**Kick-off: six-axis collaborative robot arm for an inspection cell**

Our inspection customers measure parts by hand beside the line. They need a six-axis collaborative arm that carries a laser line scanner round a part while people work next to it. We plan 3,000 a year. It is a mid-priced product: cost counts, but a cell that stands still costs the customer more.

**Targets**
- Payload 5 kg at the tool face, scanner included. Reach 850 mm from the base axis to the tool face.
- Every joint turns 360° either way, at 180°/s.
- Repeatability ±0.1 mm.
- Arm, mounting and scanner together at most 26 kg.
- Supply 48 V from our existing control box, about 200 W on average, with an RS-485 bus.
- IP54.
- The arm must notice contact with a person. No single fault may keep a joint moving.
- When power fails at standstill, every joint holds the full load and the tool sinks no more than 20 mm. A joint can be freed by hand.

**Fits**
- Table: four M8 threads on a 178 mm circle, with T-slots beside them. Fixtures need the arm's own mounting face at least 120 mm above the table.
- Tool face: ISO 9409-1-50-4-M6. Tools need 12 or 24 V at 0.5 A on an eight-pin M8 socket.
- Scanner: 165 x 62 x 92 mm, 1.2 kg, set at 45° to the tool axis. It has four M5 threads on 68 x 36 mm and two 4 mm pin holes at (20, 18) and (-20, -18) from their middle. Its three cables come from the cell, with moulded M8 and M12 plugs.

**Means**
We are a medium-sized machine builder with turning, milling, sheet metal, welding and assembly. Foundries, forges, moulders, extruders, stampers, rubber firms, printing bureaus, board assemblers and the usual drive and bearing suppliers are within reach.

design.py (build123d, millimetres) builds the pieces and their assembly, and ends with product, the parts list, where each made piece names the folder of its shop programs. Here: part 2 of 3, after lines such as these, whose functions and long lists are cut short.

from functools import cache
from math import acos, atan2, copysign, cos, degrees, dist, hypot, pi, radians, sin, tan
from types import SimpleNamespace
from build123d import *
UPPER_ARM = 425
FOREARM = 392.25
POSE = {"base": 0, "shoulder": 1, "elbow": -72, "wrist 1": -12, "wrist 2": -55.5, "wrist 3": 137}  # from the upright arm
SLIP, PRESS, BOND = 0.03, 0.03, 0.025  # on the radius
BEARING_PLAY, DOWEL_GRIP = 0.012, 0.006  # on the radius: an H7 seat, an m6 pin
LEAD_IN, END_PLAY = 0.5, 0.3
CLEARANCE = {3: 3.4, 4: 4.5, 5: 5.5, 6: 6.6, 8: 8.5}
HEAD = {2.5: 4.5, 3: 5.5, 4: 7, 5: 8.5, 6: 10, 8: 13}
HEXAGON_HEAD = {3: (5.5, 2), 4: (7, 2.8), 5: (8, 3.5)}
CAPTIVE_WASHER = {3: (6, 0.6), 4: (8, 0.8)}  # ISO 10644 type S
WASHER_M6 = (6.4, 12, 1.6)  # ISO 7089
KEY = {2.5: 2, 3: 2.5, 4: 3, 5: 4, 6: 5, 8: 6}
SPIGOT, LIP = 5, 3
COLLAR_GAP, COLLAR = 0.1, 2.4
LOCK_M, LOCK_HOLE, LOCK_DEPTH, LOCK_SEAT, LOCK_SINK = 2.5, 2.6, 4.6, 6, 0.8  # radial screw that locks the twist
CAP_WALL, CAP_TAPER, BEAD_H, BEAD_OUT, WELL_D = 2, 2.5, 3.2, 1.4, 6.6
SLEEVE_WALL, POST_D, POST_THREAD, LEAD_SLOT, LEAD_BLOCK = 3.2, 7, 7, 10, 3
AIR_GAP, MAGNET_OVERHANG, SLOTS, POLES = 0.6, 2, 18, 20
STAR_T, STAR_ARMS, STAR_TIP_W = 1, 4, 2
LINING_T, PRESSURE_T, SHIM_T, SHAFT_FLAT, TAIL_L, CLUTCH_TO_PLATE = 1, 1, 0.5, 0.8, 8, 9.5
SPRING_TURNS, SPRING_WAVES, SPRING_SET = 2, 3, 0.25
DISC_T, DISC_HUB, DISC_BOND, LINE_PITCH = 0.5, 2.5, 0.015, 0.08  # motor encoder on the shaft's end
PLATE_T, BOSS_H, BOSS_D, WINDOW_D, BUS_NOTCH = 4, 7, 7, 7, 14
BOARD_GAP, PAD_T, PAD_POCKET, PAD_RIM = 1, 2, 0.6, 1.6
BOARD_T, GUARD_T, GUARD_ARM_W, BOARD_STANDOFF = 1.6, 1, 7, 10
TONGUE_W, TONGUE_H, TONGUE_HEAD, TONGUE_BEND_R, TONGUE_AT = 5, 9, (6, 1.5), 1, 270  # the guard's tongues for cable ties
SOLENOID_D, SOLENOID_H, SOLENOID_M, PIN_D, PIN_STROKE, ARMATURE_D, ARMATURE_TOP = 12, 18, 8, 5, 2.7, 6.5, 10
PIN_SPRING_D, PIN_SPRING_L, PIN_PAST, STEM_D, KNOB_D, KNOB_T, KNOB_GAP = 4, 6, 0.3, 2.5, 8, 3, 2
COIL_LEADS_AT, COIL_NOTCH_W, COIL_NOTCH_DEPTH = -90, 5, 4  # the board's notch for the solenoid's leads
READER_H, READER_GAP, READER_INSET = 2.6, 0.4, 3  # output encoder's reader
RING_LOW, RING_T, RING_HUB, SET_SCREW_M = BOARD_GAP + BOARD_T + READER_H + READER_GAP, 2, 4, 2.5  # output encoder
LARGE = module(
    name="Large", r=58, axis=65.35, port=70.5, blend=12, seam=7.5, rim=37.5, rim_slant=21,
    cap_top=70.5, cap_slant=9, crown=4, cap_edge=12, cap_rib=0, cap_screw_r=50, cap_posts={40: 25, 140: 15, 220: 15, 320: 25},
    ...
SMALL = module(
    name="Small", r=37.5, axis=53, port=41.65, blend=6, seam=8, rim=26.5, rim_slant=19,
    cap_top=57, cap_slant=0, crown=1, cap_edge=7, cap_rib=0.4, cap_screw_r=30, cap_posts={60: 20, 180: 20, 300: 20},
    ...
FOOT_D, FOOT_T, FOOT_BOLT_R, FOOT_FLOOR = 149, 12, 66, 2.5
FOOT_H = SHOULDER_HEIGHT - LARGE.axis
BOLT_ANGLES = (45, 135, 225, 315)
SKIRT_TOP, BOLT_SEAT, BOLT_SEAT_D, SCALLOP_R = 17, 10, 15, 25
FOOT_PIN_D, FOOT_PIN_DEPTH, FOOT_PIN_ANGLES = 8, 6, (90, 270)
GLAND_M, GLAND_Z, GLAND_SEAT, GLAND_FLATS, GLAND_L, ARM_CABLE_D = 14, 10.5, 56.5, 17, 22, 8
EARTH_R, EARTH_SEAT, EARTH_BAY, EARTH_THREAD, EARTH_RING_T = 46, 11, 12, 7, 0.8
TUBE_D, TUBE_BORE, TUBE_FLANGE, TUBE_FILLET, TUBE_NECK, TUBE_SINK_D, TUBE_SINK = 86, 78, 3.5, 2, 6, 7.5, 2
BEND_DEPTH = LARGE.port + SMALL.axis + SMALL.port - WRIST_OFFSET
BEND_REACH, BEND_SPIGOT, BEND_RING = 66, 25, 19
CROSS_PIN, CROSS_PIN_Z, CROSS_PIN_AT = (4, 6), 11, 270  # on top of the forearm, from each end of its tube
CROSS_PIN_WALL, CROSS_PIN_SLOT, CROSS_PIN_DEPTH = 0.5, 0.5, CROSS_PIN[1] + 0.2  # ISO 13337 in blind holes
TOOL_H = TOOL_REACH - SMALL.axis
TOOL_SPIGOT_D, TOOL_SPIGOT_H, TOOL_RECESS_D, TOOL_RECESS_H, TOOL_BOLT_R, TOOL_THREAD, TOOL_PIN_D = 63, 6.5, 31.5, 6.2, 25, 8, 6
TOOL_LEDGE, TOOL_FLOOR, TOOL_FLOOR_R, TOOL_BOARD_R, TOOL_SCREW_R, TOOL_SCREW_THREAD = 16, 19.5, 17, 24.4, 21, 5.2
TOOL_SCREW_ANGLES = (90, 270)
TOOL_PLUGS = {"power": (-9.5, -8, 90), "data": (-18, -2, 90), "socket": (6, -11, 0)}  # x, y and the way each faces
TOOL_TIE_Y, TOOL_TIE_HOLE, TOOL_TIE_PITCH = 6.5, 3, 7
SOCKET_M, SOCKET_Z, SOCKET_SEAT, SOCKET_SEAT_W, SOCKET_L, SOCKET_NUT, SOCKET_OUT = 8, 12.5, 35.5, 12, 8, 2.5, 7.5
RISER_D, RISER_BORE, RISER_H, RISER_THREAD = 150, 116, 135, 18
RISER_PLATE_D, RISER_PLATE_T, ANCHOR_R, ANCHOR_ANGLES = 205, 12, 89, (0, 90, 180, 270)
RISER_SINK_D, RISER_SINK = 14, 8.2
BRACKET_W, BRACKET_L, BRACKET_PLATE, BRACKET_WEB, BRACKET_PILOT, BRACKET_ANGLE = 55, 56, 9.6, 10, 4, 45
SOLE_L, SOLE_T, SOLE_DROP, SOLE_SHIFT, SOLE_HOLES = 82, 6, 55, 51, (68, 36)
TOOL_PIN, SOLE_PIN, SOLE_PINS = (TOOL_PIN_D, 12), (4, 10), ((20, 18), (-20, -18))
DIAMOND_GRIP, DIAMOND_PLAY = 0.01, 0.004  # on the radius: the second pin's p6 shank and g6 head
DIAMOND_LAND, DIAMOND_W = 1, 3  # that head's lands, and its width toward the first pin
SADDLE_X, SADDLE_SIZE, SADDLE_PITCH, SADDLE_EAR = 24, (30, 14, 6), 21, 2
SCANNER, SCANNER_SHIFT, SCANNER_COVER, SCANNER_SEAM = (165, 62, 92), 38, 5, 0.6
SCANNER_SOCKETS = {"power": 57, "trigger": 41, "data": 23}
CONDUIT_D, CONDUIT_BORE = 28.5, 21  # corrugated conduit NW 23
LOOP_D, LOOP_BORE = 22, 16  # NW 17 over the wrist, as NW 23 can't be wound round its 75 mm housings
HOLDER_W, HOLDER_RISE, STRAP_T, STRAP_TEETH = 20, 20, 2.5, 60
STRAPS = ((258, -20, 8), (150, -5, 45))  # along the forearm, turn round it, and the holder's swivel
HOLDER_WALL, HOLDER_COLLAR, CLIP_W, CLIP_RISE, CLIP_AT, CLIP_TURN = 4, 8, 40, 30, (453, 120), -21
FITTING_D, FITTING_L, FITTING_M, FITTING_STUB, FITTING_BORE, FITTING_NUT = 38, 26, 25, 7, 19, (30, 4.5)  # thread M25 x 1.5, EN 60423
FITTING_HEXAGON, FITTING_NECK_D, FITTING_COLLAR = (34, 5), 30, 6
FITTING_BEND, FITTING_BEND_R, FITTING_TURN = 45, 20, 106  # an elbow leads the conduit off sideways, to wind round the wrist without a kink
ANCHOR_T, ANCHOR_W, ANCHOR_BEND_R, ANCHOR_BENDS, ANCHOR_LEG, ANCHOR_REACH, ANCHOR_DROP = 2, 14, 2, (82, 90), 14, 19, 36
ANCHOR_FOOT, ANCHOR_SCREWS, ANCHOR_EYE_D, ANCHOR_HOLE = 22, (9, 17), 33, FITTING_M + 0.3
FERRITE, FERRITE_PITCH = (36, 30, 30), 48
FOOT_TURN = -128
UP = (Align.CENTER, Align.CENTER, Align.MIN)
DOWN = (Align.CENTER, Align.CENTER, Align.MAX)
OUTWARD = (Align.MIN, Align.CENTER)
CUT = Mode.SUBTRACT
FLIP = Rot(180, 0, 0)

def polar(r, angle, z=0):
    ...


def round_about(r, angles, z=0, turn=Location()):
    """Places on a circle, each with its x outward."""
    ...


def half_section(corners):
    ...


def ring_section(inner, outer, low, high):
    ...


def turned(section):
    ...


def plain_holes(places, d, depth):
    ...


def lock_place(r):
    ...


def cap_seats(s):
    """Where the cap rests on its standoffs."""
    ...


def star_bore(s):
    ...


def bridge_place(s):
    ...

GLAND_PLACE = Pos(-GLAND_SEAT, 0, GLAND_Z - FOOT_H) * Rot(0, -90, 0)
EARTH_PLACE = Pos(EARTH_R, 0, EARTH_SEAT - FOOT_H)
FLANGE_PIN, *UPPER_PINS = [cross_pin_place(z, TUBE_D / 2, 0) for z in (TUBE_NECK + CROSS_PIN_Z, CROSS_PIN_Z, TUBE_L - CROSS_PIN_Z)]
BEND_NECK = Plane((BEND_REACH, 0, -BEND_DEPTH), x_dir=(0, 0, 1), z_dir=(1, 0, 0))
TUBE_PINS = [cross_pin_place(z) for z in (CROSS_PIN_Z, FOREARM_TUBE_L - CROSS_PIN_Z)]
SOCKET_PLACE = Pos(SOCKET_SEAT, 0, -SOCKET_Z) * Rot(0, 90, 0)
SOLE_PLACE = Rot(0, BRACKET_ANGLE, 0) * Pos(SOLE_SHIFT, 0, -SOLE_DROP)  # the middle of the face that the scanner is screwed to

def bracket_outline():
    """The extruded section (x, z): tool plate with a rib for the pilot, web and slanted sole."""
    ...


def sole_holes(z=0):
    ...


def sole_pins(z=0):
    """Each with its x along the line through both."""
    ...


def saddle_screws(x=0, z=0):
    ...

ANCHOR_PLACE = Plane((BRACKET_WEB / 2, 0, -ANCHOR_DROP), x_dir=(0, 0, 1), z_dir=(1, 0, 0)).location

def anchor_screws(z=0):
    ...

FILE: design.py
def make_scanner_bracket():
    pilot_r = TOOL_RECESS_D / 2 - SLIP
    with BuildPart() as bracket:
        extrude(half_section(bracket_outline()), BRACKET_L / 2, both=True)
        revolve(half_section([(pilot_r, 0), (BRACKET_W, 0), (BRACKET_W, BRACKET_PILOT), (pilot_r - LEAD_IN, BRACKET_PILOT), (pilot_r, BRACKET_PILOT - LEAD_IN)]), Axis.Z, mode=CUT)
        plain_holes(round_about(TOOL_BOLT_R, BOLT_ANGLES), CLEARANCE[6], BRACKET_PLATE)
        plain_holes([SOLE_PLACE * p for p in sole_holes(SOLE_T)], CLEARANCE[5], SOLE_T)
        plain_holes([SOLE_PLACE * p for p in sole_pins(SOLE_T)], SOLE_PIN[0], SOLE_T)
        plain_holes([SOLE_PLACE * p for p in saddle_screws(SADDLE_X, SOLE_T)], 3, SOLE_T)
        plain_holes([ANCHOR_PLACE * p for p in anchor_screws()], 3, BRACKET_WEB)
        with BuildSketch():  # the flange's pin bears on the flanks of this slot
            with Locations((TOOL_BOLT_R + TOOL_PIN_D / 2 - LEAD_IN, 0)):
                SlotCenterToCenter(TOOL_PIN_D, TOOL_PIN_D + SLIP)
        extrude(amount=-TOOL_RECESS_H, mode=CUT)
    return bracket.part


def past_bend(angle):
    """From the start of one of the anchor's bends to its end."""
    centre = Pos(0, 0, ANCHOR_BEND_R + ANCHOR_T)
    return centre * Rot(0, -angle, 0) * centre.inverse()


ANCHOR_KNEE = past_bend(ANCHOR_BENDS[0]) * Pos(ANCHOR_LEG, 0, 0)
ANCHOR_EYE = ANCHOR_KNEE * past_bend(ANCHOR_BENDS[1]) * Pos(ANCHOR_REACH, 0, 0)


def anchor_bend(angle):
    with BuildPart() as bend:
        with BuildSketch(Plane.YZ):
            Rectangle(ANCHOR_W, ANCHOR_T, align=(Align.CENTER, Align.MIN))
        revolve(axis=Axis((0, 0, ANCHOR_BEND_R + ANCHOR_T), (0, -1, 0)), revolution_arc=angle)
    return bend.part


def make_conduit_anchor():
    """A hook of strip on the bracket's web. Its eye holds the conduit's fitting, so that the cables carry no pull."""
    with BuildPart() as anchor:
        for end, length in ((Location(), ANCHOR_FOOT), (ANCHOR_KNEE, ANCHOR_LEG), (ANCHOR_EYE, ANCHOR_REACH)):
            with Locations(end):
                Box(length, ANCHOR_W, ANCHOR_T, align=(Align.MAX, Align.CENTER, Align.MIN))
        for start, angle in zip((Location(), ANCHOR_KNEE), ANCHOR_BENDS):
            add(start * anchor_bend(angle))
        with Locations(ANCHOR_EYE):
            Cylinder(ANCHOR_EYE_D / 2, ANCHOR_T, align=UP)
            Cylinder(ANCHOR_HOLE / 2, ANCHOR_T, align=UP, mode=CUT)
        plain_holes(anchor_screws(ANCHOR_T), CLEARANCE[3], ANCHOR_T)
    return anchor.part


# ================================================================ bought: strain wave reducer with crossed roller bearing
def roller_track(s):
    """Radius and level of the crossed rollers."""
    return s.spline_r + 0.4, s.seat_z - s.hat_t - s.roller - 2.2


def gear_outer_ring(s):
    (r, z), low, high, half = roller_track(s), s.seat_z - s.ring_len, s.seat_z - s.hat_t, s.roller - 0.4
    bore = r + 0.4
    corners = [(bore + 2, low), (s.gear_r - 0.01, low, 0.3), (s.gear_r - 0.01, high), (bore, high), (bore, z + half), (r + s.roller, z), (bore, z - half), (bore, low + 3), (bore + 2, low + 3)]
    with BuildPart() as ring:
        revolve(half_section(corners), Axis.Z)
        plain_holes(round_about(s.gear_screw_r, s.gear_angles, high), CLEARANCE[s.m], high - low)
    return ring.part


def gear_rollers(s):
    r, z = roller_track(s)
    return turned(half_section([(r - s.roller + 0.06, z), (r + 0.03, z - s.roller + 0.03), (r + s.roller, z), (r + 0.03, z + s.roller - 0.03)]))


def gear_seal(s):
    low, lip, outer = s.seat_z - s.ring_len, s.spline_r + 0.05, s.spline_r + 2.8
    return turned(half_section([(lip + 1, low), (outer, low), (outer, low + 3), (outer - 1, low + 3), (outer - 1, low + 1), (lip, low + 2.6), (lip, low + 1.6)]))


def circular_spline(s):
    """With the bearing's inner ring."""
    (r, z), top, half, teeth_z = roller_track(s), s.seat_z - s.hat_t - 1, s.roller - 0.4, s.gear_z + s.spline_len
    corners = [
        (s.tooth_r, s.gear_z), (s.spline_r - 0.01, s.gear_z, 0.4), (s.spline_r - 0.01, z - half), (r - s.roller, z), (s.spline_r - 0.01, z + half),
        (s.spline_r - 0.01, top), (s.tooth_r + 1, top), (s.tooth_r + 1, teeth_z), (s.tooth_r, teeth_z)]
    with BuildPart() as spline:
        revolve(half_section(corners), Axis.Z)
        plain_holes(round_about(s.out_screw_r, s.gear_angles, teeth_z), s.m, s.spline_len)
    return spline.part


def flexspline(s):
    outer, inner, brim_z, rim_r = s.tooth_r - 0.1, s.tooth_r - 0.6, s.seat_z - s.hat_t, s.seat_seal[0] / 2 - 1.5
    corners = [
        (inner, s.gear_z + 1), (outer, s.gear_z + 1), (outer, brim_z), (s.gear_r - 0.01, brim_z), (s.gear_r - 0.01, s.seat_z, 0.4),
        (rim_r, s.seat_z), (rim_r, brim_z + 0.5), (inner, brim_z + 0.5)]
    with BuildPart() as hat:
        revolve(half_section(corners), Axis.Z)
        plain_holes(round_about(s.gear_screw_r, s.gear_angles, s.seat_z), CLEARANCE[s.m], s.hat_t)
    return hat.part


def wave_generator(s):
    """Hollow shaft, ground to k5, with cam and thin ball bearing."""
    journal, low, high, cam_r, cam_top = (s.bearing[0] + 0.008) / 2, s.gear_z - s.bearing[2], s.stator_z + 6, s.tooth_r - 0.7, s.gear_z + s.spline_len
    return turned(half_section([
        (s.wave_bore, low), (journal, low, 0.4), (journal, s.gear_z), (s.race_r, s.gear_z), (s.race_r, s.gear_z + 1), (cam_r, s.gear_z + 1, 0.3),
        (cam_r, cam_top, 0.3), (s.race_r, cam_top), (s.race_r, s.seat_z), (journal, s.seat_z), (journal, high, 0.4), (s.wave_bore, high)]))


# ================================================================ bought: motor, brake, encoders and bearings
def stator(s):
    with BuildPart() as stack:
        revolve(ring_section(s.gap_r, s.stator_r, 0, s.stack), Axis.Z)
        with PolarLocations(s.gap_r, SLOTS):
            Box(2.4, 1.2, s.stack, align=UP, mode=CUT)
    return stack.part


def windings(s):
    inner, outer, edge = s.gap_r + 1.3, s.stator_r - s.stator_rim, 0.3 * s.coil_h
    with BuildPart() as coils:
        for root, end in ((0, -s.coil_h), (s.stack, s.stack + s.coil_h)):
            revolve(half_section([(inner, root), (outer, root), (outer, end, edge), (inner, end, edge)]), Axis.Z)
            with Locations((0, 0, end)), PolarLocations((inner + outer) / 2, SLOTS):
                Box(outer - inner + 2, 0.8, 1.5 * s.coil_h, mode=CUT)
        with Locations(*round_about(outer - 2, [s.leads_at], s.stack + 0.4)):  # the leads' block lies in the sleeve's slot
            Box(s.lead_r + 3.3 - outer, LEAD_SLOT - 3, LEAD_BLOCK - 0.4, align=(Align.MIN, Align.CENTER, Align.MIN))
    return coils.part


def rotor(s):
    outer = s.gap_r - AIR_GAP
    with BuildPart() as ring:
        revolve(ring_section(s.rotor_bore, outer, -MAGNET_OVERHANG, s.stack + MAGNET_OVERHANG), Axis.Z)
        with PolarLocations(outer, POLES):
            Box(outer - s.rotor_bore, 0.5, 4 * s.stack, mode=CUT)
    return ring.part


def bearing_inner_ring(bore, outside, width):
    race_r = bore / 2 + 0.16 * (outside - bore)
    return turned(half_section([(bore / 2, 0, 0.3), (race_r, 0), (race_r, width), (bore / 2, width, 0.3)]))


def bearing_outer_ring(bore, outside, width):
    """With its balls and seals."""
    seal_r, ring_r = bore / 2 + 0.16 * (outside - bore) + 0.05, outside / 2 - 0.18 * (outside - bore)
    return turned(half_section([
        (seal_r, 0.3), (ring_r, 0.3), (ring_r, 0), (outside / 2, 0, 0.3), (outside / 2, width, 0.3), (ring_r, width), (ring_r, width - 0.3), (seal_r, width - 0.3)]))


def o_ring(bore, cord):
    with BuildPart() as ring:
        Torus((bore + cord) / 2, cord / 2)
    return ring.part


def wave_spring(s):
    bore, outside, strip = s.wave_spring[:3]
    rise = (s.spring_h + SPRING_SET - SPRING_TURNS * strip) / 2
    rims = [Edge.make_spline([polar(d / 2, a, rise * (1 - cos(radians(SPRING_WAVES * a)))) for a in range(0, 360, 10)], periodic=True) for d in (bore, outside)]
    with BuildPart() as spring:
        extrude(Face.make_surface_from_curves(*rims), SPRING_TURNS * strip, dir=(0, 0, 1))
    return spring.part


def shim_sizes(s):
    """DIN 988."""
    return 2 * s.tail_r, {17: 24, 25: 35}[2 * s.tail_r], SHIM_T


def brake_shim(s):
    """Chosen from 0.1 to 1 thick, until the star slips at 1.65 N m (small 0.31); 0.1 changes that by 7%, and the spring stays over 1.3 from solid."""
    bore, outside, thick = shim_sizes(s)
    return washer(bore + 0.1, outside, thick)


def circlip(s):
    groove_d, thick, width = s.circlip
    lugs = [(side * 1.5 * width, -groove_d / 2 - 0.45 * width) for side in (-1, 1)]
    with BuildPart() as clip:
        with BuildSketch():
            with Locations((0, 0.2 * width)):
                Circle(groove_d / 2 + 0.8 * width)
            with Locations(*lugs):
                Circle(0.8 * width)
                Circle(0.35 * width, mode=CUT)
            Circle(groove_d / 2 - SPRING_SET, mode=CUT)
            Rectangle(1.5 * width, groove_d, align=(Align.CENTER, Align.MAX), mode=CUT)
        extrude(amount=thick)
    return clip.part


def brake_lining(s):
    """As set, within 10%, the large joints hold 150 N m at least and, with the gear's losses, slip at 282 at most (its limit: 284); the small ones 28 and 53 (54)."""
    return turned(ring_section(star_bore(s) / 2, s.lining_r, 0, LINING_T))


def make_brake_solenoid():
    stem_r, spring_r, spring_top = STEM_D / 2 + 0.1, PIN_SPRING_D / 2 + 0.1, ARMATURE_TOP + PIN_SPRING_L
    with BuildPart() as case:
        revolve(half_section([
            (PIN_D / 2 + 0.05, -PLATE_T), (SOLENOID_M / 2, -PLATE_T, LEAD_IN), (SOLENOID_M / 2, 0), (SOLENOID_D / 2, 0), (SOLENOID_D / 2, SOLENOID_H, LEAD_IN),
            (stem_r, SOLENOID_H), (stem_r, spring_top), (spring_r, spring_top), (spring_r, ARMATURE_TOP),
            (ARMATURE_D / 2 + 0.05, ARMATURE_TOP), (ARMATURE_D / 2 + 0.05, 0), (PIN_D / 2 + 0.05, 0)]), Axis.Z)
        with Locations(*round_about(SOLENOID_D / 2, (0, 180), SOLENOID_H)):  # spanner flats
            Box(1, SOLENOID_D, 8, mode=CUT)
    return case.part


def make_brake_pin():
    """Only the armature in the coil is iron: the rotor's magnets do not pull the pin. Its knob frees the joint without power."""
    tip, knob = PIN_STROKE + LINING_T - PIN_PAST - PLATE_T - CLUTCH_TO_PLATE, SOLENOID_H + PIN_STROKE + KNOB_GAP
    return turned(half_section([
        (0, tip), (PIN_D / 2, tip, PIN_PAST), (PIN_D / 2, PIN_STROKE), (ARMATURE_D / 2, PIN_STROKE), (ARMATURE_D / 2, ARMATURE_TOP), (STEM_D / 2, ARMATURE_TOP),
        (STEM_D / 2, knob), (KNOB_D / 2, knob, 0.3), (KNOB_D / 2, knob + KNOB_T, LEAD_IN), (0, knob + KNOB_T)]))


def make_brake_pin_spring():
    return turned(ring_section(PIN_SPRING_D / 2 - 0.3, PIN_SPRING_D / 2, 0, PIN_SPRING_L))


def motor_encoder_disc(s):
    """Steel like the shaft, keyed on its flat and bonded against its end with retaining compound; warmed and pulled off for new linings."""
    bore, hub, eye, rim = s.tail_r + DISC_BOND, s.tail_r + 1.5, s.axle_r + 1.2, s.code_r + 2
    with BuildPart() as disc:
        revolve(half_section([(eye, -DISC_HUB), (hub, -DISC_HUB), (hub, 0), (rim, 0), (rim, DISC_T), (eye, DISC_T)]), Axis.Z)
        with BuildSketch():
            Circle(bore)
            with Locations((0, SHAFT_FLAT - bore)):
                Rectangle(2 * bore, bore, align=(Align.CENTER, Align.MAX), mode=CUT)
        extrude(amount=-DISC_HUB, mode=CUT)
        chamfer(disc.faces().sort_by(Axis.Z)[0].inner_wires()[0].edges(), 0.3)
    return disc.part


def make_motor_encoder_reader():
    """Header, carrier and chip, which looks at the disc from 1 mm."""
    with BuildPart() as reader:
        Box(3.4, 3.8, BOSS_H - 2, align=DOWN)
        with Locations((0, 0, 2 - BOSS_H)):
            Cylinder(WINDOW_D / 2 - 0.3, 1, align=DOWN)
            Box(3.4, 4, 2, align=DOWN)
    return reader.part


def output_encoder_reader():
    """Header, carrier and chip. It compares neighbouring poles of the ring's two tracks, so the fields of solenoid and motor leads cancel."""
    with BuildPart() as reader:
        Box(3.8, 3.4, 1, align=UP)
        with Locations((0, 0, 1)):
            Box(5.6, 8, 0.6, align=UP)
            Box(5, 5, READER_H - 1, align=UP)
    return reader.part


def set_screw_place(s):
    return Pos(s.axle_r + RING_HUB, 0, RING_LOW + RING_T + RING_HUB / 2 - 0.4) * Rot(0, 90, 0)


def output_encoder_ring(s):
    """A set screw holds it at its gap to the reader, and frees it when the board is changed."""
    bore, sleeve, hub, top = s.axle_r + 0.01, s.axle_r + 1.4, s.axle_r + RING_HUB, RING_LOW + RING_T
    with BuildPart() as ring:
        revolve(half_section([(bore, 0, 0.3), (sleeve, 0), (sleeve, RING_LOW), (s.ring_r, RING_LOW), (s.ring_r, top), (hub, top), (hub, top + RING_HUB), (bore, top + RING_HUB)]), Axis.Z)
        plain_holes([set_screw_place(s)], SET_SCREW_M, RING_HUB + 1)
    return ring.part


# ================================================================ bought: fasteners and fittings
def hexagon(across_flats, z=0):
    with BuildSketch(Plane.XY.offset(z)) as sketch:
        RegularPolygon(across_flats / 2, 6, major_radius=False, rotation=30)
    return sketch.sketch


def shank(m, length):
    return [(0, -length), (m / 2, -length, 0.12 * m), (m / 2, 0)]


@cache
def cap_screw(m, length):
    """ISO 4762."""
    with BuildPart() as screw:
        revolve(half_section([*shank(m, length), (HEAD[m] / 2, 0), (HEAD[m] / 2, m, 0.1 * m), (0, m)]), Axis.Z)
        extrude(hexagon(KEY[m], m), -0.55 * m, mode=CUT)
    return screw.part

@cache
def button_screw(m, length):
    """ISO 7380."""
    with BuildPart() as screw:
        revolve(half_section([*shank(m, length), (0.95 * m, 0), (0.95 * m, 0.1 * m), (0.75 * m, 0.38 * m), (0.42 * m, 0.55 * m), (0, 0.55 * m)]), Axis.Z)
        extrude(hexagon(KEY[m] - 0.5, 0.55 * m), -0.35 * m, mode=CUT)
    return screw.part


def set_screw(m, length):
    """ISO 4026."""
    with BuildPart() as screw:
        revolve(half_section([*shank(m, length), (0, 0)]), Axis.Z)
        extrude(hexagon(m / 2), -0.6 * m, mode=CUT)
    return screw.part


def hexagon_screw(m, length):
    """ISO 4017."""
    across_flats, height = HEXAGON_HEAD[m]
    with BuildPart() as screw:
        revolve(half_section([*shank(m, length), (0, 0)]), Axis.Z)
        extrude(hexagon(across_flats), height)
    return screw.part


def seam_screw(s):
    """Hexagon head on a captive washer, which spans the keyhole's slot and passes its eye."""
    (across_flats, height), (washer_d, washer_t) = HEXAGON_HEAD[s.m], CAPTIVE_WASHER[s.m]
    with BuildPart() as screw:
        revolve(half_section([*shank(s.m, s.seam_screw - washer_t), (washer_d / 2, 0), (washer_d / 2, washer_t), (0, washer_t)]), Axis.Z)
        extrude(hexagon(across_flats, washer_t), height)
    return screw.part


def washer(bore, outside, thick):
    return turned(ring_section(bore / 2, outside / 2, 0, thick))


STUD = 6


def standoff(length):
    with BuildPart() as post:
        revolve(half_section([*shank(3, STUD), (0, 0)]), Axis.Z)
        extrude(hexagon(HEAD[3]), length)
        plain_holes([Pos(0, 0, length)], 3, STUD)
    return post.part


def dowel(d, length):
    """ISO 2338 m6."""
    return turned(half_section([(0, 0), (d / 2 + DOWEL_GRIP, 0, d / 10), (d / 2 + DOWEL_GRIP, length, d / 10), (0, length)]))


def make_diamond_pin():
    """The shank's press fit keeps it from turning. The head bears on two lands, along y, and is relieved along x."""
    d, length = SOLE_PIN
    shank_r, head_r = d / 2 + DIAMOND_GRIP, d / 2 - DIAMOND_PLAY
    x, y, _ = polar(head_r, degrees(acos(DIAMOND_LAND / 2 / head_r)))
    with BuildPart() as pin:
        revolve(half_section([(0, 0), (shank_r, 0, d / 10), (shank_r, SOLE_T), (head_r, SOLE_T), (head_r, length, d / 10), (0, length)]), Axis.Z)
        with BuildSketch(Plane.XY.offset(SOLE_T)):
            with PolarLocations(0, 2):
                Polygon((DIAMOND_W / 2, 0), (x, -y), (x, -d), (d, 0), (x, d), (x, y), align=None)
        extrude(amount=length - SOLE_T, mode=CUT)
    return pin.part


def make_cross_pin():
    """Slotted, as it sits in its holes."""
    d, length = CROSS_PIN
    with BuildPart() as pin:
        revolve(half_section([(d / 2 - CROSS_PIN_WALL, 0), (d / 2, 0, 0.3), (d / 2, length, 0.3), (d / 2 - CROSS_PIN_WALL, length)]), Axis.Z)
        Box(CROSS_PIN_SLOT, d, length, align=(Align.CENTER, Align.MIN, Align.MIN), mode=CUT)
    return pin.part


def make_cable_gland():
    with BuildPart() as gland:
        revolve(half_section([(0, -8), (GLAND_M / 2, -8, LEAD_IN), (GLAND_M / 2, 6), (8.2, 6), (8.2, GLAND_L, 2.5), (0, GLAND_L)]), Axis.Z)
        extrude(hexagon(GLAND_FLATS), 4)
        extrude(hexagon(GLAND_FLATS, 7), 8)
        Hole(ARM_CABLE_D / 2)
    return gland.part


def make_tool_socket():
    with BuildPart() as socket:
        revolve(half_section([(0, -SOCKET_L), (SOCKET_M / 2, -SOCKET_L, 0.3), (SOCKET_M / 2, SOCKET_OUT, LEAD_IN), (2.8, SOCKET_OUT), (2.8, 4), (0, 4)]), Axis.Z)
        extrude(hexagon(10), SOCKET_NUT)
        with Locations((0, 0, 4), *round_about(1.9, [k * 360 / 7 for k in range(7)], 4)):
            Cylinder(0.3, 3, align=UP)
    return socket.part


def make_socket_cap():
    with BuildPart() as cap:
        with Locations((0, 0, SOCKET_NUT)):
            Cylinder(SOCKET_M / 2 + 1.2, SOCKET_OUT - SOCKET_NUT + 1.6, align=UP)
        fillet(cap.faces().sort_by(Axis.Z)[-1].edges(), 1.5)
        Cylinder(SOCKET_M / 2, SOCKET_OUT + 0.6, align=UP, mode=CUT)
    return cap.part


def make_ferrite():
    length, width, height = FERRITE
    with BuildPart() as case:
        Box(*FERRITE)
        chamfer(case.edges().filter_by(Axis.X), 4)
        with BuildSketch():  # seam between the halves
            Rectangle(length, width)
            Rectangle(length - 1, width - 1, mode=CUT)
        extrude(amount=0.3, both=True, mode=CUT)
        with Locations((0, -width / 2, 0)), GridLocations(length / 2, 0, 2, 1):  # latches with their windows
            Box(8, 3, 10)
            with Locations((0, -1.5, 2)):
                Box(5, 3, 2, mode=CUT)
        with Locations((0, 0, height / 2)), GridLocations(length / 2, width - 12, 2, 2):  # slits beside the springs that press the cores
            Box(10, 1.2, 2, mode=CUT)
        Cylinder(ARM_CABLE_D / 2, length, rotation=(0, 90, 0), mode=CUT)
    return case.part


def make_laser_scanner():
    length, width, height = SCANNER
    with BuildPart() as case:
        Box(length, width, height, align=DOWN)
        chamfer(case.edges().filter_by(Axis.Y), 4)
        for side in case.faces().filter_by(Axis.Y):  # seams of the two side covers
            with BuildSketch(Plane(side.center(), x_dir=(1, 0, 0), z_dir=-side.normal_at()).offset(SCANNER_COVER)):
                Rectangle(length, height)
                chamfer(vertices(), 4)
                offset(amount=-SCANNER_SEAM, mode=CUT)
            extrude(amount=SCANNER_SEAM, mode=CUT)
        chamfer(case.edges().group_by(Axis.Y)[0] + case.edges().group_by(Axis.Y)[-1], 1)
        with Locations(*[(x, 0, 0) for x in SCANNER_SOCKETS.values()]):
            Cylinder(6, 2, align=UP)
        plain_holes([Pos(-SCANNER_SHIFT, 0, 0) * p for p in sole_holes()], 5, 9)
        plain_holes([Pos(-SCANNER_SHIFT, 0, 0) * p for p in sole_pins()], SOLE_PIN[0] + SLIP, 5)
        with Locations((0, 0, -height)), GridLocations(0.6 * length, 0, 2, 1):  # windows of laser and camera
            Box(36, 36, 4, mode=CUT)
    return case.part


FITTING_PIVOT = Pos(FITTING_BEND_R, 0, FITTING_STUB + FITTING_HEXAGON[1])
FITTING_MOUTH = FITTING_PIVOT * Rot(0, FITTING_BEND, 0) * Pos(-FITTING_BEND_R, 0, 0)


def make_conduit_fitting():
    bore_r, stub_r, nut_r = FITTING_BORE / 2, FITTING_M / 2, FITTING_D / 2
    across_flats, height = FITTING_HEXAGON
    nut = turned(half_section([
        (bore_r, 0), (nut_r - 2, 0, 1), (nut_r - 2, FITTING_COLLAR), (nut_r, FITTING_COLLAR), (nut_r, FITTING_L, 2), (LOOP_D / 2, FITTING_L, 3),
        (LOOP_D / 2, 1), (bore_r, 1)]))
    with BuildPart() as fitting:
        revolve(half_section([(bore_r, 0, 1), (stub_r, 0, LEAD_IN), (stub_r, FITTING_STUB), (bore_r, FITTING_STUB)]), Axis.Z)
        with BuildSketch(Plane.XY.offset(FITTING_STUB)):
            RegularPolygon(across_flats / 2, 6, major_radius=False, rotation=30)
            Circle(bore_r, mode=CUT)
        extrude(amount=height)
        with BuildSketch(Plane.XY.offset(FITTING_STUB + height)):
            Circle(FITTING_NECK_D / 2)
            Circle(bore_r, mode=CUT)
        revolve(axis=Axis(FITTING_PIVOT.position, (0, 1, 0)), revolution_arc=FITTING_BEND)
        with Locations(FITTING_MOUTH):
            add(nut)
            with Locations((0, 0, FITTING_COLLAR + 1)), PolarLocations(nut_r, 16):  # ribs of the nut
                Box(2.4, 2.4, FITTING_L - FITTING_COLLAR - 4, align=UP)
    return fitting.part


def make_fitting_nut():
    across_flats, height = FITTING_NUT
    with BuildPart() as nut:
        extrude(hexagon(across_flats), height)
        Hole(FITTING_M / 2)
    return nut.part


def make_tie_saddle():
    _, width, height = SADDLE_SIZE
    with BuildPart() as saddle:
        Box(*SADDLE_SIZE, align=UP)
        chamfer(saddle.edges().filter_by(Axis.Z), 2)
        with Locations((0, 0, height / 2)):
            Box(8, width, 2.4, mode=CUT)
        with Locations(*saddle_screws(z=height)):
            CounterBoreHole(CLEARANCE[3] / 2, WELL_D / 2, height - SADDLE_EAR)
    return saddle.part


def make_forearm_strap():
    outer = SMALL.r + STRAP_T
    with BuildPart() as strap:
        with BuildSketch():
            Circle(outer)
            Rectangle(outer, HOLDER_W, align=OUTWARD)  # flat under the holder
            with Locations(*round_about(outer + 2, [180])):  # buckle
                Trapezoid(26, 12, 65, rotation=-90)
            Circle(SMALL.r, mode=CUT)
        extrude(amount=HOLDER_W / 2, both=True)
        with Locations((0, 0, HOLDER_W / 2)), PolarLocations(outer, STRAP_TEETH):  # toothed edge
            Box(STRAP_T, 1.5, HOLDER_W / 4, align=DOWN, mode=CUT)
    return strap.part


def make_conduit_holder(bore=LOOP_D):
    outer = CONDUIT_D / 2 + HOLDER_WALL
    with BuildPart() as holder:
        with BuildSketch():
            Circle(outer)
            Rectangle(HOLDER_RISE, HOLDER_W + 6, align=(Align.MAX, Align.CENTER))
            with Locations((0, outer)):  # latch
                RectangleRounded(10, 6, 1.5)
            Circle(bore / 2, mode=CUT)
        extrude(amount=HOLDER_W / 2, both=True)
    return holder.part


def make_reducing_holder():
    """It grips the end of the large conduit, and its collar the end of the small one."""
    face, mouth = HOLDER_W / 2, HOLDER_W / 2 + HOLDER_COLLAR
    with BuildPart() as holder:
        add(make_conduit_holder(CONDUIT_D))
        revolve(half_section([(LOOP_D / 2, face), (CONDUIT_D / 2 + HOLDER_WALL - 1, face), (LOOP_D / 2 + HOLDER_WALL, mouth), (LOOP_D / 2, mouth, 2)]), Axis.Z)
    return holder.part


def make_table_clip():
    with BuildPart() as clip:
        with BuildSketch():
            with Locations((-CLIP_RISE, 0)):
                RectangleRounded(CLIP_RISE + CLIP_W / 2, CLIP_W, 3, align=OUTWARD)
            with Locations((CLIP_W / 6, CLIP_W / 2)):  # latch of the lid
                RectangleRounded(10, 5, 1.5)
            Circle(CONDUIT_D / 2, mode=CUT)
        extrude(amount=HOLDER_W / 2, both=True)
    return clip.part


# ================================================================ the chain of frames
def joint_turn(name):
    return Rot(0, 0, POSE[name])


FOOT = Pos(0, 0, RISER_H + FOOT_H) * Rot(0, 0, FOOT_TURN)
RISER = Rot(0, 0, FOOT_TURN)
J1 = Pos(0, 0, RISER_H + FOOT_H) * Rot(0, 0, 180) * joint_turn("base")
J2 = J1 * LARGE.port_plane.location * joint_turn("shoulder")
J3 = J2 * Pos(UPPER_ARM, 0, 0) * Rot(0, 0, 180)
BEND = J3 * Rot(0, 0, 180) * joint_turn("elbow")
FOREARM_AXIS = BEND * Pos(0, 0, -BEND_DEPTH)
J4 = FOREARM_AXIS * Pos(FOREARM, 0, 0) * Rot(0, 180, 0) * Pos(0, 0, -SMALL.axis)
J5 = J4 * joint_turn("wrist 1") * SMALL.port_plane.location.inverse()
J6 = J5 * joint_turn("wrist 2") * SMALL.port_plane.location.inverse()
TOOL = J6 * joint_turn("wrist 3")
TOOL_FACE = TOOL * Pos(0, 0, -TOOL_H)
SOLE = TOOL_FACE * SOLE_PLACE
SCANNER_TOP = SOLE * Pos(SCANNER_SHIFT, 0, 0)
SADDLE = SOLE * Pos(SADDLE_X, 0, SOLE_T)  # strain relief of the scanner's plugs
ANCHOR = TOOL_FACE * ANCHOR_PLACE
FITTING = ANCHOR * ANCHOR_EYE * Pos(0, 0, FITTING_STUB) * FLIP * Rot(0, 0, FITTING_TURN)
STRAP_PLACES = [FOREARM_AXIS * Plane((x, 0, 0), x_dir=(0, 1, 0), z_dir=(1, 0, 0)).location * Rot(0, 0, -turn) for x, turn, _ in STRAPS]
HOLDERS = ("Conduit holder", "Reducing holder")
HOLDER_PLACES = [at * Pos(SMALL.r + STRAP_T + HOLDER_RISE, 0, 0) * Rot(-swivel, 0, 0) for at, (_, _, swivel) in zip(STRAP_PLACES, STRAPS)]
TABLE_HOLDER = Plane((*CLIP_AT, CLIP_RISE), x_dir=(0, 0, 1), z_dir=polar(1, CLIP_TURN)).location
FERRITE_PLACES = [Pos(152, 116, FERRITE[2] / 2) * Rot(0, 0, -25) * Pos(x, 0, 0) for x in (0, FERRITE_PITCH)]


def station(name, size, at, seam, case, output, sense):
    """A module in the arm. seam: the frame of its output flange; sense: -1 where the housing turns on the output."""
    return SimpleNamespace(name=name, size=size, at=at, seam=seam, case=case, output=output, sense=sense, port=at * size.port_plane.location)


STATIONS = BASE, SHOULDER, ELBOW, WRIST_1, WRIST_2, WRIST_3 = [
    station("base", LARGE, J1, FOOT, "turret", "stand", -1),
    station("shoulder", LARGE, J2, J1 * LARGE.port_plane.location, "upper arm", "turret", -1),
    station("elbow", LARGE, J3, BEND, "upper arm", "forearm", 1),
    station("wrist 1", SMALL, J4, J5 * SMALL.port_plane.location, "forearm", "inner wrist", 1),
    station("wrist 2", SMALL, J5, J6 * SMALL.port_plane.location, "inner wrist", "outer wrist", 1),
    station("wrist 3", SMALL, J6, TOOL, "outer wrist", "tool", 1),
]

# ================================================================ copies, joins and order of assembly
# Screws that clamp metal go in with medium threadlocker: seams M4 at 3 N m and M3 at 1.3, the foot at 20. The caps take 0.4.
places, bodies, joins, order = {}, {"stand": []}, [], []


def point(at, x=0, y=0, z=0):
    return [round(v, 4) for v in (at * Pos(x, y, z)).position]


def way(at, x=0, y=0, z=0):
    return [round(v, 7) for v in (at * Pos(x, y, z)).position - at.position]


def copy(piece, at, body):
    places.setdefault(piece, []).append(at)
    name = f"{piece}-{len(places[piece])}"
    bodies.setdefault(body, []).append(name)
    return name


def pattern(piece, at, spots, body):
    return [copy(piece, at * spot, body) for spot in spots]


def put(copies, at=None, side=1, travel=30):
    """A step of the order: the copies come along the z of at, from that side."""
    step = {"put": [copies] if isinstance(copies, str) else copies}
    return step if at is None else {**step, "from": way(at, z=side), "travel": travel}


def put_sideways(screws, spots, lift, reach=40):
    """Steps for screws that come in along the x of their places before they go down."""
    return [{"put": [screw], "path": [way(at, z=lift), way(at, x=reach)]} for screw, at in zip(screws, spots)]


def group(name, *steps):
    order.append({"group": name, "steps": list(steps)})
    return "@" + name


def build_module(j):
    """Places a joint module's pieces and returns the steps of its group."""
    s, at, case, output, motor = j.size, j.at, j.case, j.output, j.name + " rotor"

    def sized(piece, place, body, z=0):
        return copy(f"{s.name} {piece}", place * Pos(0, 0, z), body)

    def bearing(kind, z, outer_body, inner_body):
        return [sized(kind + " bearing outer ring", at, outer_body, z), sized(kind + " bearing inner ring", at, inner_body, z)]

    j.housing = sized("housing", at, case)
    j.stator, j.windings = sized("stator", at, case, s.stator_z), sized("stator windings", at, case, s.stator_z)
    web_bearing = bearing("motor", s.seat_z, case, motor)
    seat_seal = sized("gear seat O-ring", at, case, s.seat_z + s.seal_groove[1] / 2)
    hat, spline, j.wave = sized("flexspline", at, case), sized("circular spline", j.seam, output), sized("wave generator", at, motor)
    j.driven = spline if j.sense > 0 else hat
    gear = [hat, j.wave, spline, *(sized(part, at, case) for part in ("main bearing ring", "main bearing rollers", "main bearing seal"))]
    gear_screws = pattern(f"Screw M{s.m}x{s.gear_screw}", at, round_about(s.gear_screw_r, s.gear_angles, s.seat_z - s.ring_len, FLIP), case)

    flange, axle, liner = (sized(part, j.seam, output) for part in ("output flange", "hollow axle", "axle liner"))
    front_bearing = bearing("motor", s.front_z + END_PLAY, output, motor)
    flange_seal = sized("flange O-ring", j.seam, output, s.gear_z - s.seal_groove[1] / 2)
    flange_screws = pattern(f"Screw M{s.m}x{s.out_screw}", j.seam, round_about(s.out_screw_r, s.gear_angles, s.out_seat, FLIP), output)

    shaft, j.rotor = sized("motor shaft", at, motor), sized("rotor", at, motor, s.stator_z)
    j.star = sized("brake star", at * Rot(0, 0, s.solenoid_at + 180 / STAR_ARMS), j.name + " brake star", s.star_z)
    j.linings = [sized("brake lining", at, motor, z) for z in (s.clutch_z, s.star_z + STAR_T)]
    shim, spring = sized("brake shim", at, motor, s.shim_z), sized("brake wave spring", at, motor, s.spring_z)
    washers = [sized("pressure washer", at, motor, z) for z in (s.thrust_z, s.pressure_z)]
    clip = sized("circlip", at, motor, s.clip_z)
    disc = sized("motor encoder disc", at, motor, s.tail_z)

    plate = sized("heat-sink plate", at, case, s.plate_z)
    axle_bearing = bearing("axle", s.plate_z + 1, case, output)
    j.brake_at = at * round_about(s.pin_r, [s.solenoid_at], s.plate_z + PLATE_T)[0]
    j.solenoid, j.pin = copy("Brake solenoid", j.brake_at, case), copy("Brake pin", j.brake_at, j.name + " brake pin")
    j.pin_spring = copy("Brake pin spring", j.brake_at * Pos(0, 0, ARMATURE_TOP), case)
    pad = sized("thermal pad", at * bridge_place(s), case, s.board_z - BOARD_GAP - PAD_POCKET)
    plate_screws = pattern("Button screw M3x10", at, round_about(s.cap_screw_r, s.posts, s.plate_z + PLATE_T), case)

    j.board = sized("drive board", at, case, s.board_z)
    motor_reader, = pattern("Motor encoder reader", at, round_about(s.code_r, [s.reader_at], s.board_z), case)
    ring_reader, = pattern(s.name + " output encoder reader", at, round_about(s.ring_r - READER_INSET, [s.ring_reader_at], s.parts_z), case)
    ring_at = at * Pos(0, 0, s.board_z - BOARD_GAP) * Rot(0, 0, 143)  # its screw faces the low side of the rim
    ring, ring_screw = sized("output encoder ring", ring_at, output), copy("Set screw M2.5x4", ring_at * set_screw_place(s), output)
    board_posts = pattern(f"Standoff M3x{BOARD_STANDOFF}", at, round_about(s.cap_screw_r, s.cap_posts, s.parts_z), case)
    j.guard = sized("encoder guard", at, case, s.guard_z)
    cap_posts = [copy(f"Standoff M3x{length}", at * round_about(s.cap_screw_r, [a], s.guard_z + GUARD_T)[0], case) for a, length in s.cap_posts.items()]

    joins.extend([
        [j.stator, j.housing, "glue"], [web_bearing[0], j.housing, "glue"], [web_bearing[1], j.wave, "press"],
        [front_bearing[1], j.wave, "press"],  # its outer ring floats in the flange
        [axle, flange, "press"], [liner, axle, "press"], [axle_bearing[0], plate, "press"],
        [axle_bearing[1], axle, "press"],  # a push fit that floats along the axis
        [shaft, j.wave, "press"], [j.rotor, shaft, "glue"], [disc, shaft, "glue"], [motor_reader, j.board, "solder"], [ring_reader, j.board, "solder"]])
    front = group(j.name + " output", put(flange), put(axle, at), put(liner, at, 1, 115), put(flange_seal, at, 1, 115))
    spindle = [put(part, at, 1, 90) for part in (j.rotor, shim, spring, washers[0], j.linings[0], j.star, j.linings[1], washers[1], clip, disc)]
    shield = group(j.name + " plate", put(plate), put(axle_bearing, at), put([j.solenoid, j.pin, j.pin_spring], at), put(pad, at))
    drive = group(j.name + " board", put(j.board), put(motor_reader, at, -1), put(ring_reader, at))
    sensor = group(j.name + " encoder ring", put(ring), put(ring_screw, ring_at * set_screw_place(s)))
    return [  # the bare motor shaft and the front bearing are pressed on while the wave generator can be backed at its other end
        put(j.housing), put([j.stator, j.windings], at, 1, 90), put(web_bearing, at, -1, 60), put(seat_seal, at, -1, 60), put(gear, at, -1, 80),
        put(gear_screws, at, -1, 60), put(shaft, at, 1, 90), put(front_bearing, at, -1), put(front, at, -1, 120), put(flange_screws, at, -1), *spindle, put(shield, at, 1, 70),
        put(plate_screws, at, 1, 60), put(drive, at, 1, 60), put(board_posts, at, 1, 60), put(sensor, at, 1, 50), put(j.guard, at), put(cap_posts, at, 1, 40)]


def seam_screws(s, at, body):
    """The step that starts a seam's hexagon screws in its female half."""
    return put(pattern(f"Hexagon screw M{s.m}x{s.seam_screw}", at, round_about(s.seam_r, s.seam_angles, COLLAR), body), at)


def lock_screw(s, at, body):
    place = at * lock_place(s.r - LOCK_SINK)
    order.append(put(copy("Button screw M2.5x6", place, body), place, 1, 25))


def twist_on(what, s, at, body, side):
    """Heads through the keyholes, a twist to the slots' ends, then the lock screw. side: 1 if the spigot's half comes, -1 if the recess's."""
    order.append({**put(what, at, side), "turn": {"at": point(at), "axis": way(at, z=1), "angle": -side * s.twist}})
    lock_screw(s, at, body)


def cover_seam(s, at, body):
    """The split ring is opened into its groove, and the band is stretched over it."""
    rings = [copy(f"{s.name} {piece}", at, body) for piece in ("slide ring", "seam band")]
    joins.append([*rings, "press"])
    order.extend({"put": [ring], "in_place": "opened"} for ring in rings)


def build_arm():
    plate, tube = copy("Riser plate", RISER, "stand"), copy("Riser tube", RISER * Pos(0, 0, RISER_PLATE_T), "stand")
    low_pins, pins = (pattern("Foot pin", RISER, round_about(FOOT_BOLT_R, FOOT_PIN_ANGLES, z), "stand") for z in (RISER_PLATE_T - FOOT_PIN_DEPTH, RISER_H - 2 * FOOT_PIN_DEPTH))
    joins.extend([pin, tube, "press"] for pin in low_pins + pins)
    column = group("riser", put(tube), put(low_pins, RISER, -1), put(pins, RISER))
    foot = group(  # gland and cable are tightened on the bench, where the notch is open above and below
        "foot", put(copy("Foot", FOOT, "stand")), put(copy("Button screw M4x6", FOOT * EARTH_PLACE * Pos(0, 0, EARTH_RING_T), "stand"), FOOT),
        put(copy("Cable gland", FOOT * GLAND_PLACE, "stand"), FOOT * GLAND_PLACE))
    order.extend([
        put(plate), put(column, RISER), put(pattern("Screw M8x20", RISER, round_about(FOOT_BOLT_R, BOLT_ANGLES, RISER_SINK, FLIP), "stand"), RISER, -1),
        put(foot, FOOT), put(pattern("Screw M8x25", FOOT, round_about(FOOT_BOLT_R, BOLT_ANGLES, BOLT_SEAT - FOOT_H), "stand"), FOOT)])
    for j in (BASE, SHOULDER):
        order.append(seam_screws(LARGE, j.seam, j.output))
        twist_on(group(j.name + " module", *build_module(j)), LARGE, j.seam, j.output, 1)
    tube_at = SHOULDER.port * Pos(0, 0, TUBE_NECK)
    tube, flanges = copy("Upper tube", tube_at, "upper arm"), [copy("Tube flange", j.port, "upper arm") for j in (SHOULDER, ELBOW)]
    pins = pattern("Cross pin", tube_at, [at * FLIP for at in UPPER_PINS], "upper arm")
    joins.extend(join for pin, flange in zip(pins, flanges) for join in ([flange, tube, "glue"], [pin, tube, "press"], [pin, flange, "press"]))
    link = group("upper link", put(flanges[0]), put(tube, tube_at), put(flanges[1], tube_at), *(put(pin, tube_at * at) for pin, at in zip(pins, UPPER_PINS)))
    for j, what, side in ((SHOULDER, link, 1), (ELBOW, group("elbow module", *build_module(ELBOW)), -1)):
        order.append(put(what, j.port, side))
        spots = round_about(LARGE.seam_r, LARGE.seam_angles, TUBE_FLANGE - TUBE_SINK)
        order.extend(put_sideways(pattern("Screw M4x14", j.port, spots, "upper arm"), [j.port * spot for spot in spots], 60))
        lock_screw(LARGE, j.port, "upper arm")
    neck = BEND * BEND_NECK.location
    bend, tube, end = copy("Elbow bend", BEND, "forearm"), copy("Forearm tube", neck, "forearm"), copy("Forearm end", WRIST_1.port, "forearm")
    pins = pattern("Cross pin", neck, [at * FLIP for at in TUBE_PINS], "forearm")
    joins.extend([[tube, bend, "glue"], [end, tube, "glue"], *([pin, part, "press"] for pin, spigot in zip(pins, (bend, end)) for part in (tube, spigot))])
    link = group("forearm link", put(bend), put(tube, neck), put(end, neck), *(put(pin, neck * at) for pin, at in zip(pins, TUBE_PINS)), seam_screws(LARGE, BEND, "forearm"))
    twist_on(link, LARGE, BEND, "forearm", -1)
    for j in (WRIST_1, WRIST_2, WRIST_3):
        twist_on(group(j.name + " module", *build_module(j), seam_screws(SMALL, j.port, j.case)), SMALL, j.port, j.case, -1)
    tool = group(
        "tool flange", put(copy("Tool flange", TOOL, "tool")), put(copy("Tool board", TOOL * Pos(0, 0, -TOOL_LEDGE), "tool"), TOOL),
        put(pattern("Button screw M2.5x6", TOOL, round_about(TOOL_SCREW_R, TOOL_SCREW_ANGLES, BOARD_T - TOOL_LEDGE), "tool"), TOOL),
        *(put(copy(piece, TOOL * SOCKET_PLACE, "tool"), TOOL * SOCKET_PLACE) for piece in ("Tool socket", "Socket cap")), seam_screws(SMALL, TOOL, "tool"))
    twist_on(tool, SMALL, TOOL, "tool", -1)
    for j in STATIONS:
        s = j.size
        cover_seam(s, j.at, j.case)
        order.extend([
            put(copy(s.name + " cap gasket", j.at * s.rim_plane.location, j.case), j.at, 1, 50), put(copy(s.name + " cap", j.at, j.case), j.at, 1, 50),
            put(pattern("Button screw M3x6", j.at * Pos(0, 0, CAP_WALL), cap_seats(s), j.case), j.at)])
    cover_seam(SMALL, WRIST_1.port, "forearm")


def build_dress():
    """Scanner, bracket and what holds the conduit."""
    scanner, bracket, saddle = copy("Laser scanner", SCANNER_TOP, "tool"), copy("Scanner bracket", TOOL_FACE, "tool"), copy("Tie saddle", SADDLE, "tool")
    tool_pin = copy("Tool pin", TOOL_FACE * Pos(TOOL_BOLT_R, 0, TOOL_RECESS_H) * FLIP, "tool")
    # The round pin places the scanner; the diamond pin, pressed in with its lands across the line through both, only keeps it from turning.
    pins = [copy(piece, SOLE * spot * FLIP, "tool") for piece, spot in zip(("Scanner pin", "Scanner diamond pin"), sole_pins(SOLE_T))]
    joins.extend([[tool_pin, "Tool flange-1", "press"], *([pin, bracket, "press"] for pin in pins)])
    sole_spots = [SOLE * spot * Rot(0, 0, copysign(90, spot.position.Y)) for spot in sole_holes(SOLE_T)]
    plate_spots = [TOOL_FACE * Pos(polar(TOOL_BOLT_R, a, -BRACKET_PLATE)) * Rot(0, 0, 90 if a < 180 else -90) * FLIP for a in BOLT_ANGLES]
    sole_screws = pattern("Hexagon screw M5x12", Location(), sole_spots, "tool")
    plate_screws = [
        group(f"bracket screw {k}", put(copy("Screw M6x18", at * Pos(0, 0, WASHER_M6[2]), "tool")), put(copy("Washer M6", at, "tool"), at, -1))
        for k, at in enumerate(plate_spots, 1)]
    mount = group(
        "scanner mount", put(bracket), put(pins, SOLE, -1), put(saddle, SOLE, 1, 15), put(pattern("Button screw M3x6", SADDLE, saddle_screws(z=SADDLE_EAR), "tool"), SOLE, 1, 15))
    order.extend([put(tool_pin, TOOL, -1), put(mount, TOOL, -1), *put_sideways(plate_screws, plate_spots, 18), put(scanner, SOLE, -1), *put_sideways(sole_screws, sole_spots, 14)])
    for piece, strap_at, holder_at in zip(HOLDERS, STRAP_PLACES, HOLDER_PLACES):
        strap, holder = copy("Forearm strap", strap_at, "forearm"), copy(piece, holder_at, "forearm")
        joins.append([strap, "Forearm tube-1", "tie"])  # a rubber strap drawn tight by its buckle
        order.extend([{"put": [strap], "in_place": "wound"}, {"put": [holder], "from": way(holder_at, x=1), "travel": 30}])
    anchor, anchor_fixings = copy("Conduit anchor", ANCHOR, "tool"), pattern("Button screw M3x10", ANCHOR, anchor_screws(ANCHOR_T), "tool")
    nut_at = ANCHOR * ANCHOR_EYE * Pos(0, 0, ANCHOR_T)
    order.extend([
        put(anchor, ANCHOR), put(anchor_fixings, ANCHOR, 1, 45), put(copy("Conduit fitting", FITTING, "tool"), FITTING),
        *put_sideways([copy("Fitting nut", nut_at, "tool")], [nut_at * Rot(0, 0, 90)], 6, 50), put(copy("Table clip", TABLE_HOLDER, "stand"), RISER)])
    order.append(put([copy("Ferrite", at, "stand") for at in FERRITE_PLACES], RISER))


# ================================================================ wiring
# 48 V comes from the control box, which trips above 6 A without end or 20 A at peak; its braking resistor stays on the arm's side of the contactors.
# Its two-channel stop circuit cuts this rail, and each channel also ends its own run message on the bus, as a sinking arm can keep the rail up by itself.
# Each joint has two processors, either of which stops it 10 ms after the last message: the controller by its bridge and the brake's lower switch,
# the monitor by the gate drivers' supply and the brake's upper switch. Each reads the other's switches back, and tries them at every start.
# The arm cable brings it, with earth and the RS-485 bus, to the base; a power pair and a data pair go on from board to board through the axles.
# Each pair is tied on both sides of its joint, so that it twists between the ties, inside the axle's liner, and its plugs feel nothing.
# Each drive board steps down to 12 V (gate drivers, 0.1 A) and on to 3.3 V (processors, bus, both encoders' readers, which sit on the board, 0.2 A).
# Its bridge feeds the motor by three leads (large 13 A, 18 at peak; small 2 A, 5 at peak).
# Its brake switches feed the solenoid by two: 48 V and 0.33 A for 0.1 s to draw the pin (1.5 N, hot 1.0, against 0.55), then pulsed down to the coil's 12 V.
# Fuses of 0.5 A at each brake, 3.5 A on the wrists' boards and 1 A on the tool board guard the thinner wires and plugs.
# The tool board makes 12 or 24 V, 0.6 A, for the tool's socket. The scanner has its own 24 V, trigger and Ethernet from the cell, in the conduit.
PAIRS = {"power": (("+48V", "red"), ("GND", "black")), "data": (("A", "white"), ("B", "black"))}
PAIR_PINS = (1, 2)  # in a plug that has no polarity marks of its own
LANES = {"power": 1, "data": -1}  # each pair's side of a bore or notch
TIED = {"power": (2, 1.3), "data": (1.6, -1.5)}  # each pair's place on a tongue: off its face, and across it
TIED_BESIDE = {"power": (-0.5, 5.2), "data": (-0.5, -4.8)}  # at a large port, where the housing's wall leaves no room for fingers behind the tongue
BUS = {  # to each board: the power pair's size and amps, and the free lengths of both pairs between their ties
    "base": ("1 mm2", 6, 175, 170), "shoulder": ("AWG20", 5, 167, 170), "elbow": ("AWG20", 3.5, 400, 400), "wrist 1": ("AWG20", 2, 550, 545),
    "wrist 2": ("AWG22", 1.4, 131, 131), "wrist 3": ("AWG22", 0.9, 131, 129), "tool": ("AWG24", 0.4, 112, 113)}
TOOL_TAILS = {"power": 29, "data": 39}
TOOL_PINS = {"AI2": "white", "AI3": "brown", "DI1": "green", "DI0": "yellow", "+24V": "grey", "DO1": "pink", "DO0": "blue", "GND": "red"}
SCANNER_CABLES = {"power": ("M8 4", "4x0.14 robot cable", 3.5), "trigger": ("M8 3", "3x0.14 robot cable", 3.5), "data": ("M12 8", "Cat5e screened black robot cable", 4.5)}
LOOP_L, FALL_L = 1110, 1640
CONDUIT_LOOP = [[-15, -625, 845], [160, -715, 915], [140, -805, 840], [55, -640, 735], [-10, -410, 835]]
CONDUIT_FALL = [[10, 60, 660], [150, 330, 560], [110, 450, 400], [-10, 420, 290], [40, 300, 200], [230, 190, 130]]


def socket(j, name):
    return {"board": j.board, "ref": f"J{list(j.size.sockets).index(name) + 1}", "keyed": "by its length"}

def bus_end(j, side, pair):
    """A pair's end in a module: its socket, the arch to its tie on the guard, and its way on, down the axle or the port's notch."""
    s, (r, angle) = j.size, j.size.sockets[f"{side} {pair}"]
    off, across = (TIED_BESIDE if s is LARGE and side == "port" else TIED)[pair]
    tie = Rot(0, 0, TONGUE_AT) * Pos(s.tongues[0] - off, across) if side == "axle" else Pos(s.tongues[1] + off, across)
    return SimpleNamespace(
        plug=socket(j, f"{side} {pair}"), pins=s.power_pins if pair == "power" else PAIR_PINS,
        tail=s.tails[f"{side} {pair}"], arch=point(j.at * Pos((tie.position + polar(r, angle)) / 2), z=s.wire_z),
        tie={"tie": j.guard, "at": point(j.at * tie, z=s.guard_z + TONGUE_H / 2), "along": way(j.at, z=1)},
        way=[point(j.at * tie, z=z) for z in (s.board_z, s.seat_z, 2)] if side == "axle" else [point(j.at, s.lead_r + 0.5, across, s.plate_z)])


def tool_end(pair):
    at, (off, across), x = TOOL * Pos(0, 0, BOARD_T - TOOL_LEDGE), TIED[pair], TOOL_PLUGS[pair][0]
    return SimpleNamespace(
        plug={"board": "Tool board-1", "ref": f"J{list(TOOL_PLUGS).index(pair) + 1}"}, pins=PAIR_PINS, tail=TOOL_TAILS[pair], arch=point(at, x / 2, TOOL_TIE_Y + 3 - x / 2, 4),
        tie={"tie": "Tool board-1", "at": point(at, -across, TOOL_TIE_Y, off), "along": way(at, y=1)}, way=[point(at, -across, -1, 6)])


def pair_wires(to, pair, start, start_pins, end, end_pins):
    wire, amps = (BUS[to][0] + " {} PTFE flex", BUS[to][1]) if pair == "power" else ("0.14 mm2 {} flex", 0.05)
    fused = {} if to in ("base", "shoulder", "elbow") else {"+48V": "+48V>INLET"}
    return [[fused.get(net, net), f"{start}.{a}", f"{end}.{b}", wire.format(colour), amps] for (net, colour), a, b in zip(PAIRS[pair], start_pins, end_pins)]


def pair_run(pair, *via):
    return {"via": list(via), "cover": "twisted"} if pair == "data" else list(via)


def pair_length(to, pair):
    return BUS[to][2 if pair == "power" else 3]


def bus_link(to, pair, near, between, far):
    """It hangs out of one module, or of the tool flange, is led into the next module as the seam closes, and is tied and plugged under that one's open cap."""
    if to == "tool":
        laid, first, second = "Tool socket-1", {"after": "@tool flange"}, {}
    else:
        laid, first, second = f"@{list(BUS)[list(BUS).index(to) - 1]} module", {}, {"after": f"@{to} module"}
    return {
        "name": f"{to} {pair} pair", "after": laid, "ends": {"from": near.plug | first, "to": far.plug | second}, "holds": {"first tie": near.tie | first, "second tie": far.tie | second},
        "runs": [pair_run(pair, "from", near.tail, near.arch, "first tie", pair_length(to, pair), *near.way, *between, *far.way[::-1], "second tie", far.tail, far.arch, "to")],
        "wires": pair_wires(to, pair, "from", near.pins, "to", far.pins)}


def bus_links(pair):
    y = 2.2 * LANES[pair]
    tube = [point(j.port, 4, -y, 30) for j in (SHOULDER, ELBOW)]
    forearm = [point(BEND, 8, y, -35), point(FOREARM_AXIS, BEND_REACH, y), point(WRIST_1.port, 0, -y, 40), point(WRIST_1.port, 0, -y, 0)]
    mouth = [point(WRIST_3.port, 3, -y, -SPIGOT - 3)]  # the slack lies in the port, not in the liner
    links = [
        (BASE, "port", [point(BASE.at, 52, y, LARGE.axis)], SHOULDER, "axle"), (SHOULDER, "port", tube, ELBOW, "port"), (ELBOW, "axle", forearm, WRIST_1, "port"),
        (WRIST_1, "axle", [], WRIST_2, "port"), (WRIST_2, "axle", mouth, WRIST_3, "port")]
    return [
        *(bus_link(b.name, pair, bus_end(a, out, pair), between, bus_end(b, into, pair)) for a, out, between, b, into in links),
        bus_link("tool", pair, bus_end(WRIST_3, "axle", pair), [], tool_end(pair))]


def motor_leads(j):
    s, (r, angle) = j.size, j.size.sockets["motor"]
    at, (wire, amps, length) = j.at * Rot(0, 0, s.leads_at), s.motor_lead
    points = [point(at, s.lead_r, 0, s.plate_z), point(at, s.lead_r, 0, s.guard_z), point(j.at, *polar(r, (angle + s.leads_at) / 2, s.wire_z - 3))]
    return {
        "name": j.name + " motor leads", "after": f"@{j.name} board",
        "ends": {"motor": {"on": j.windings, "by": "lead", "at": point(at, s.lead_r, 0, s.stator_z + s.stack + LEAD_BLOCK), "out": way(at, z=1), "row": way(at, y=1)},
                 "board": socket(j, "motor") | {"fitted_in_place": True}},
        "runs": [["motor", length, *points, "board"]],
        "wires": [[net, f"motor.{pin}", f"board.{pin}", wire.format(colour), amps] for pin, (net, colour) in enumerate(zip("UVW", ("red", "white", "black")), 1)]}


def brake_leads(j):
    s, (r, angle) = j.size, j.size.sockets["brake"]
    crest = polar(r, angle + 8, s.plate_z + PLATE_T + SOLENOID_H + 2)
    at = j.brake_at * Rot(0, 0, COIL_LEADS_AT) * Pos(SOLENOID_D / 2, 0, SOLENOID_H - 1.5)
    return {
        "name": j.name + " brake leads", "after": j.guard,
        "ends": {"coil": {"on": j.solenoid, "by": "lead", "at": point(at), "out": way(at, x=1), "row": way(at, y=1)}, "board": socket(j, "brake")},
        "runs": [["coil", s.tails["brake"], point(j.at, *crest), "board"]],
        "wires": [["COIL", "coil.1", "board.1", "AWG28 red", 0.1], ["BRAKE", "coil.2", "board.2", "AWG28 blue", 0.1]]}


def tool_leads():
    at = TOOL * SOCKET_PLACE
    return {
        "name": "tool socket leads", "after": "Tool socket-1",
        "ends": {"socket": {"on": "Tool socket-1", "by": "lead", "at": point(at, z=-SOCKET_L), "out": way(at, z=-1), "row": way(at, y=1), "pitch": 0.8}, "board": {"board": "Tool board-1", "ref": "J3", "fitted_in_place": True}},
        "runs": [["socket", 40, point(TOOL, 12, -1, -8), point(TOOL, 19, -8, -9), "board"]],
        "wires": [[net, f"socket.{pin}", f"board.{pin}", f"AWG28 {colour} PTFE", 0.6 if net in ("+24V", "GND") else 0.05] for pin, (net, colour) in enumerate(TOOL_PINS.items(), 1)]}


def hold(piece, at, z=0):
    return {"by": piece, "at": point(at, z=z), "along": way(at, z=1)}
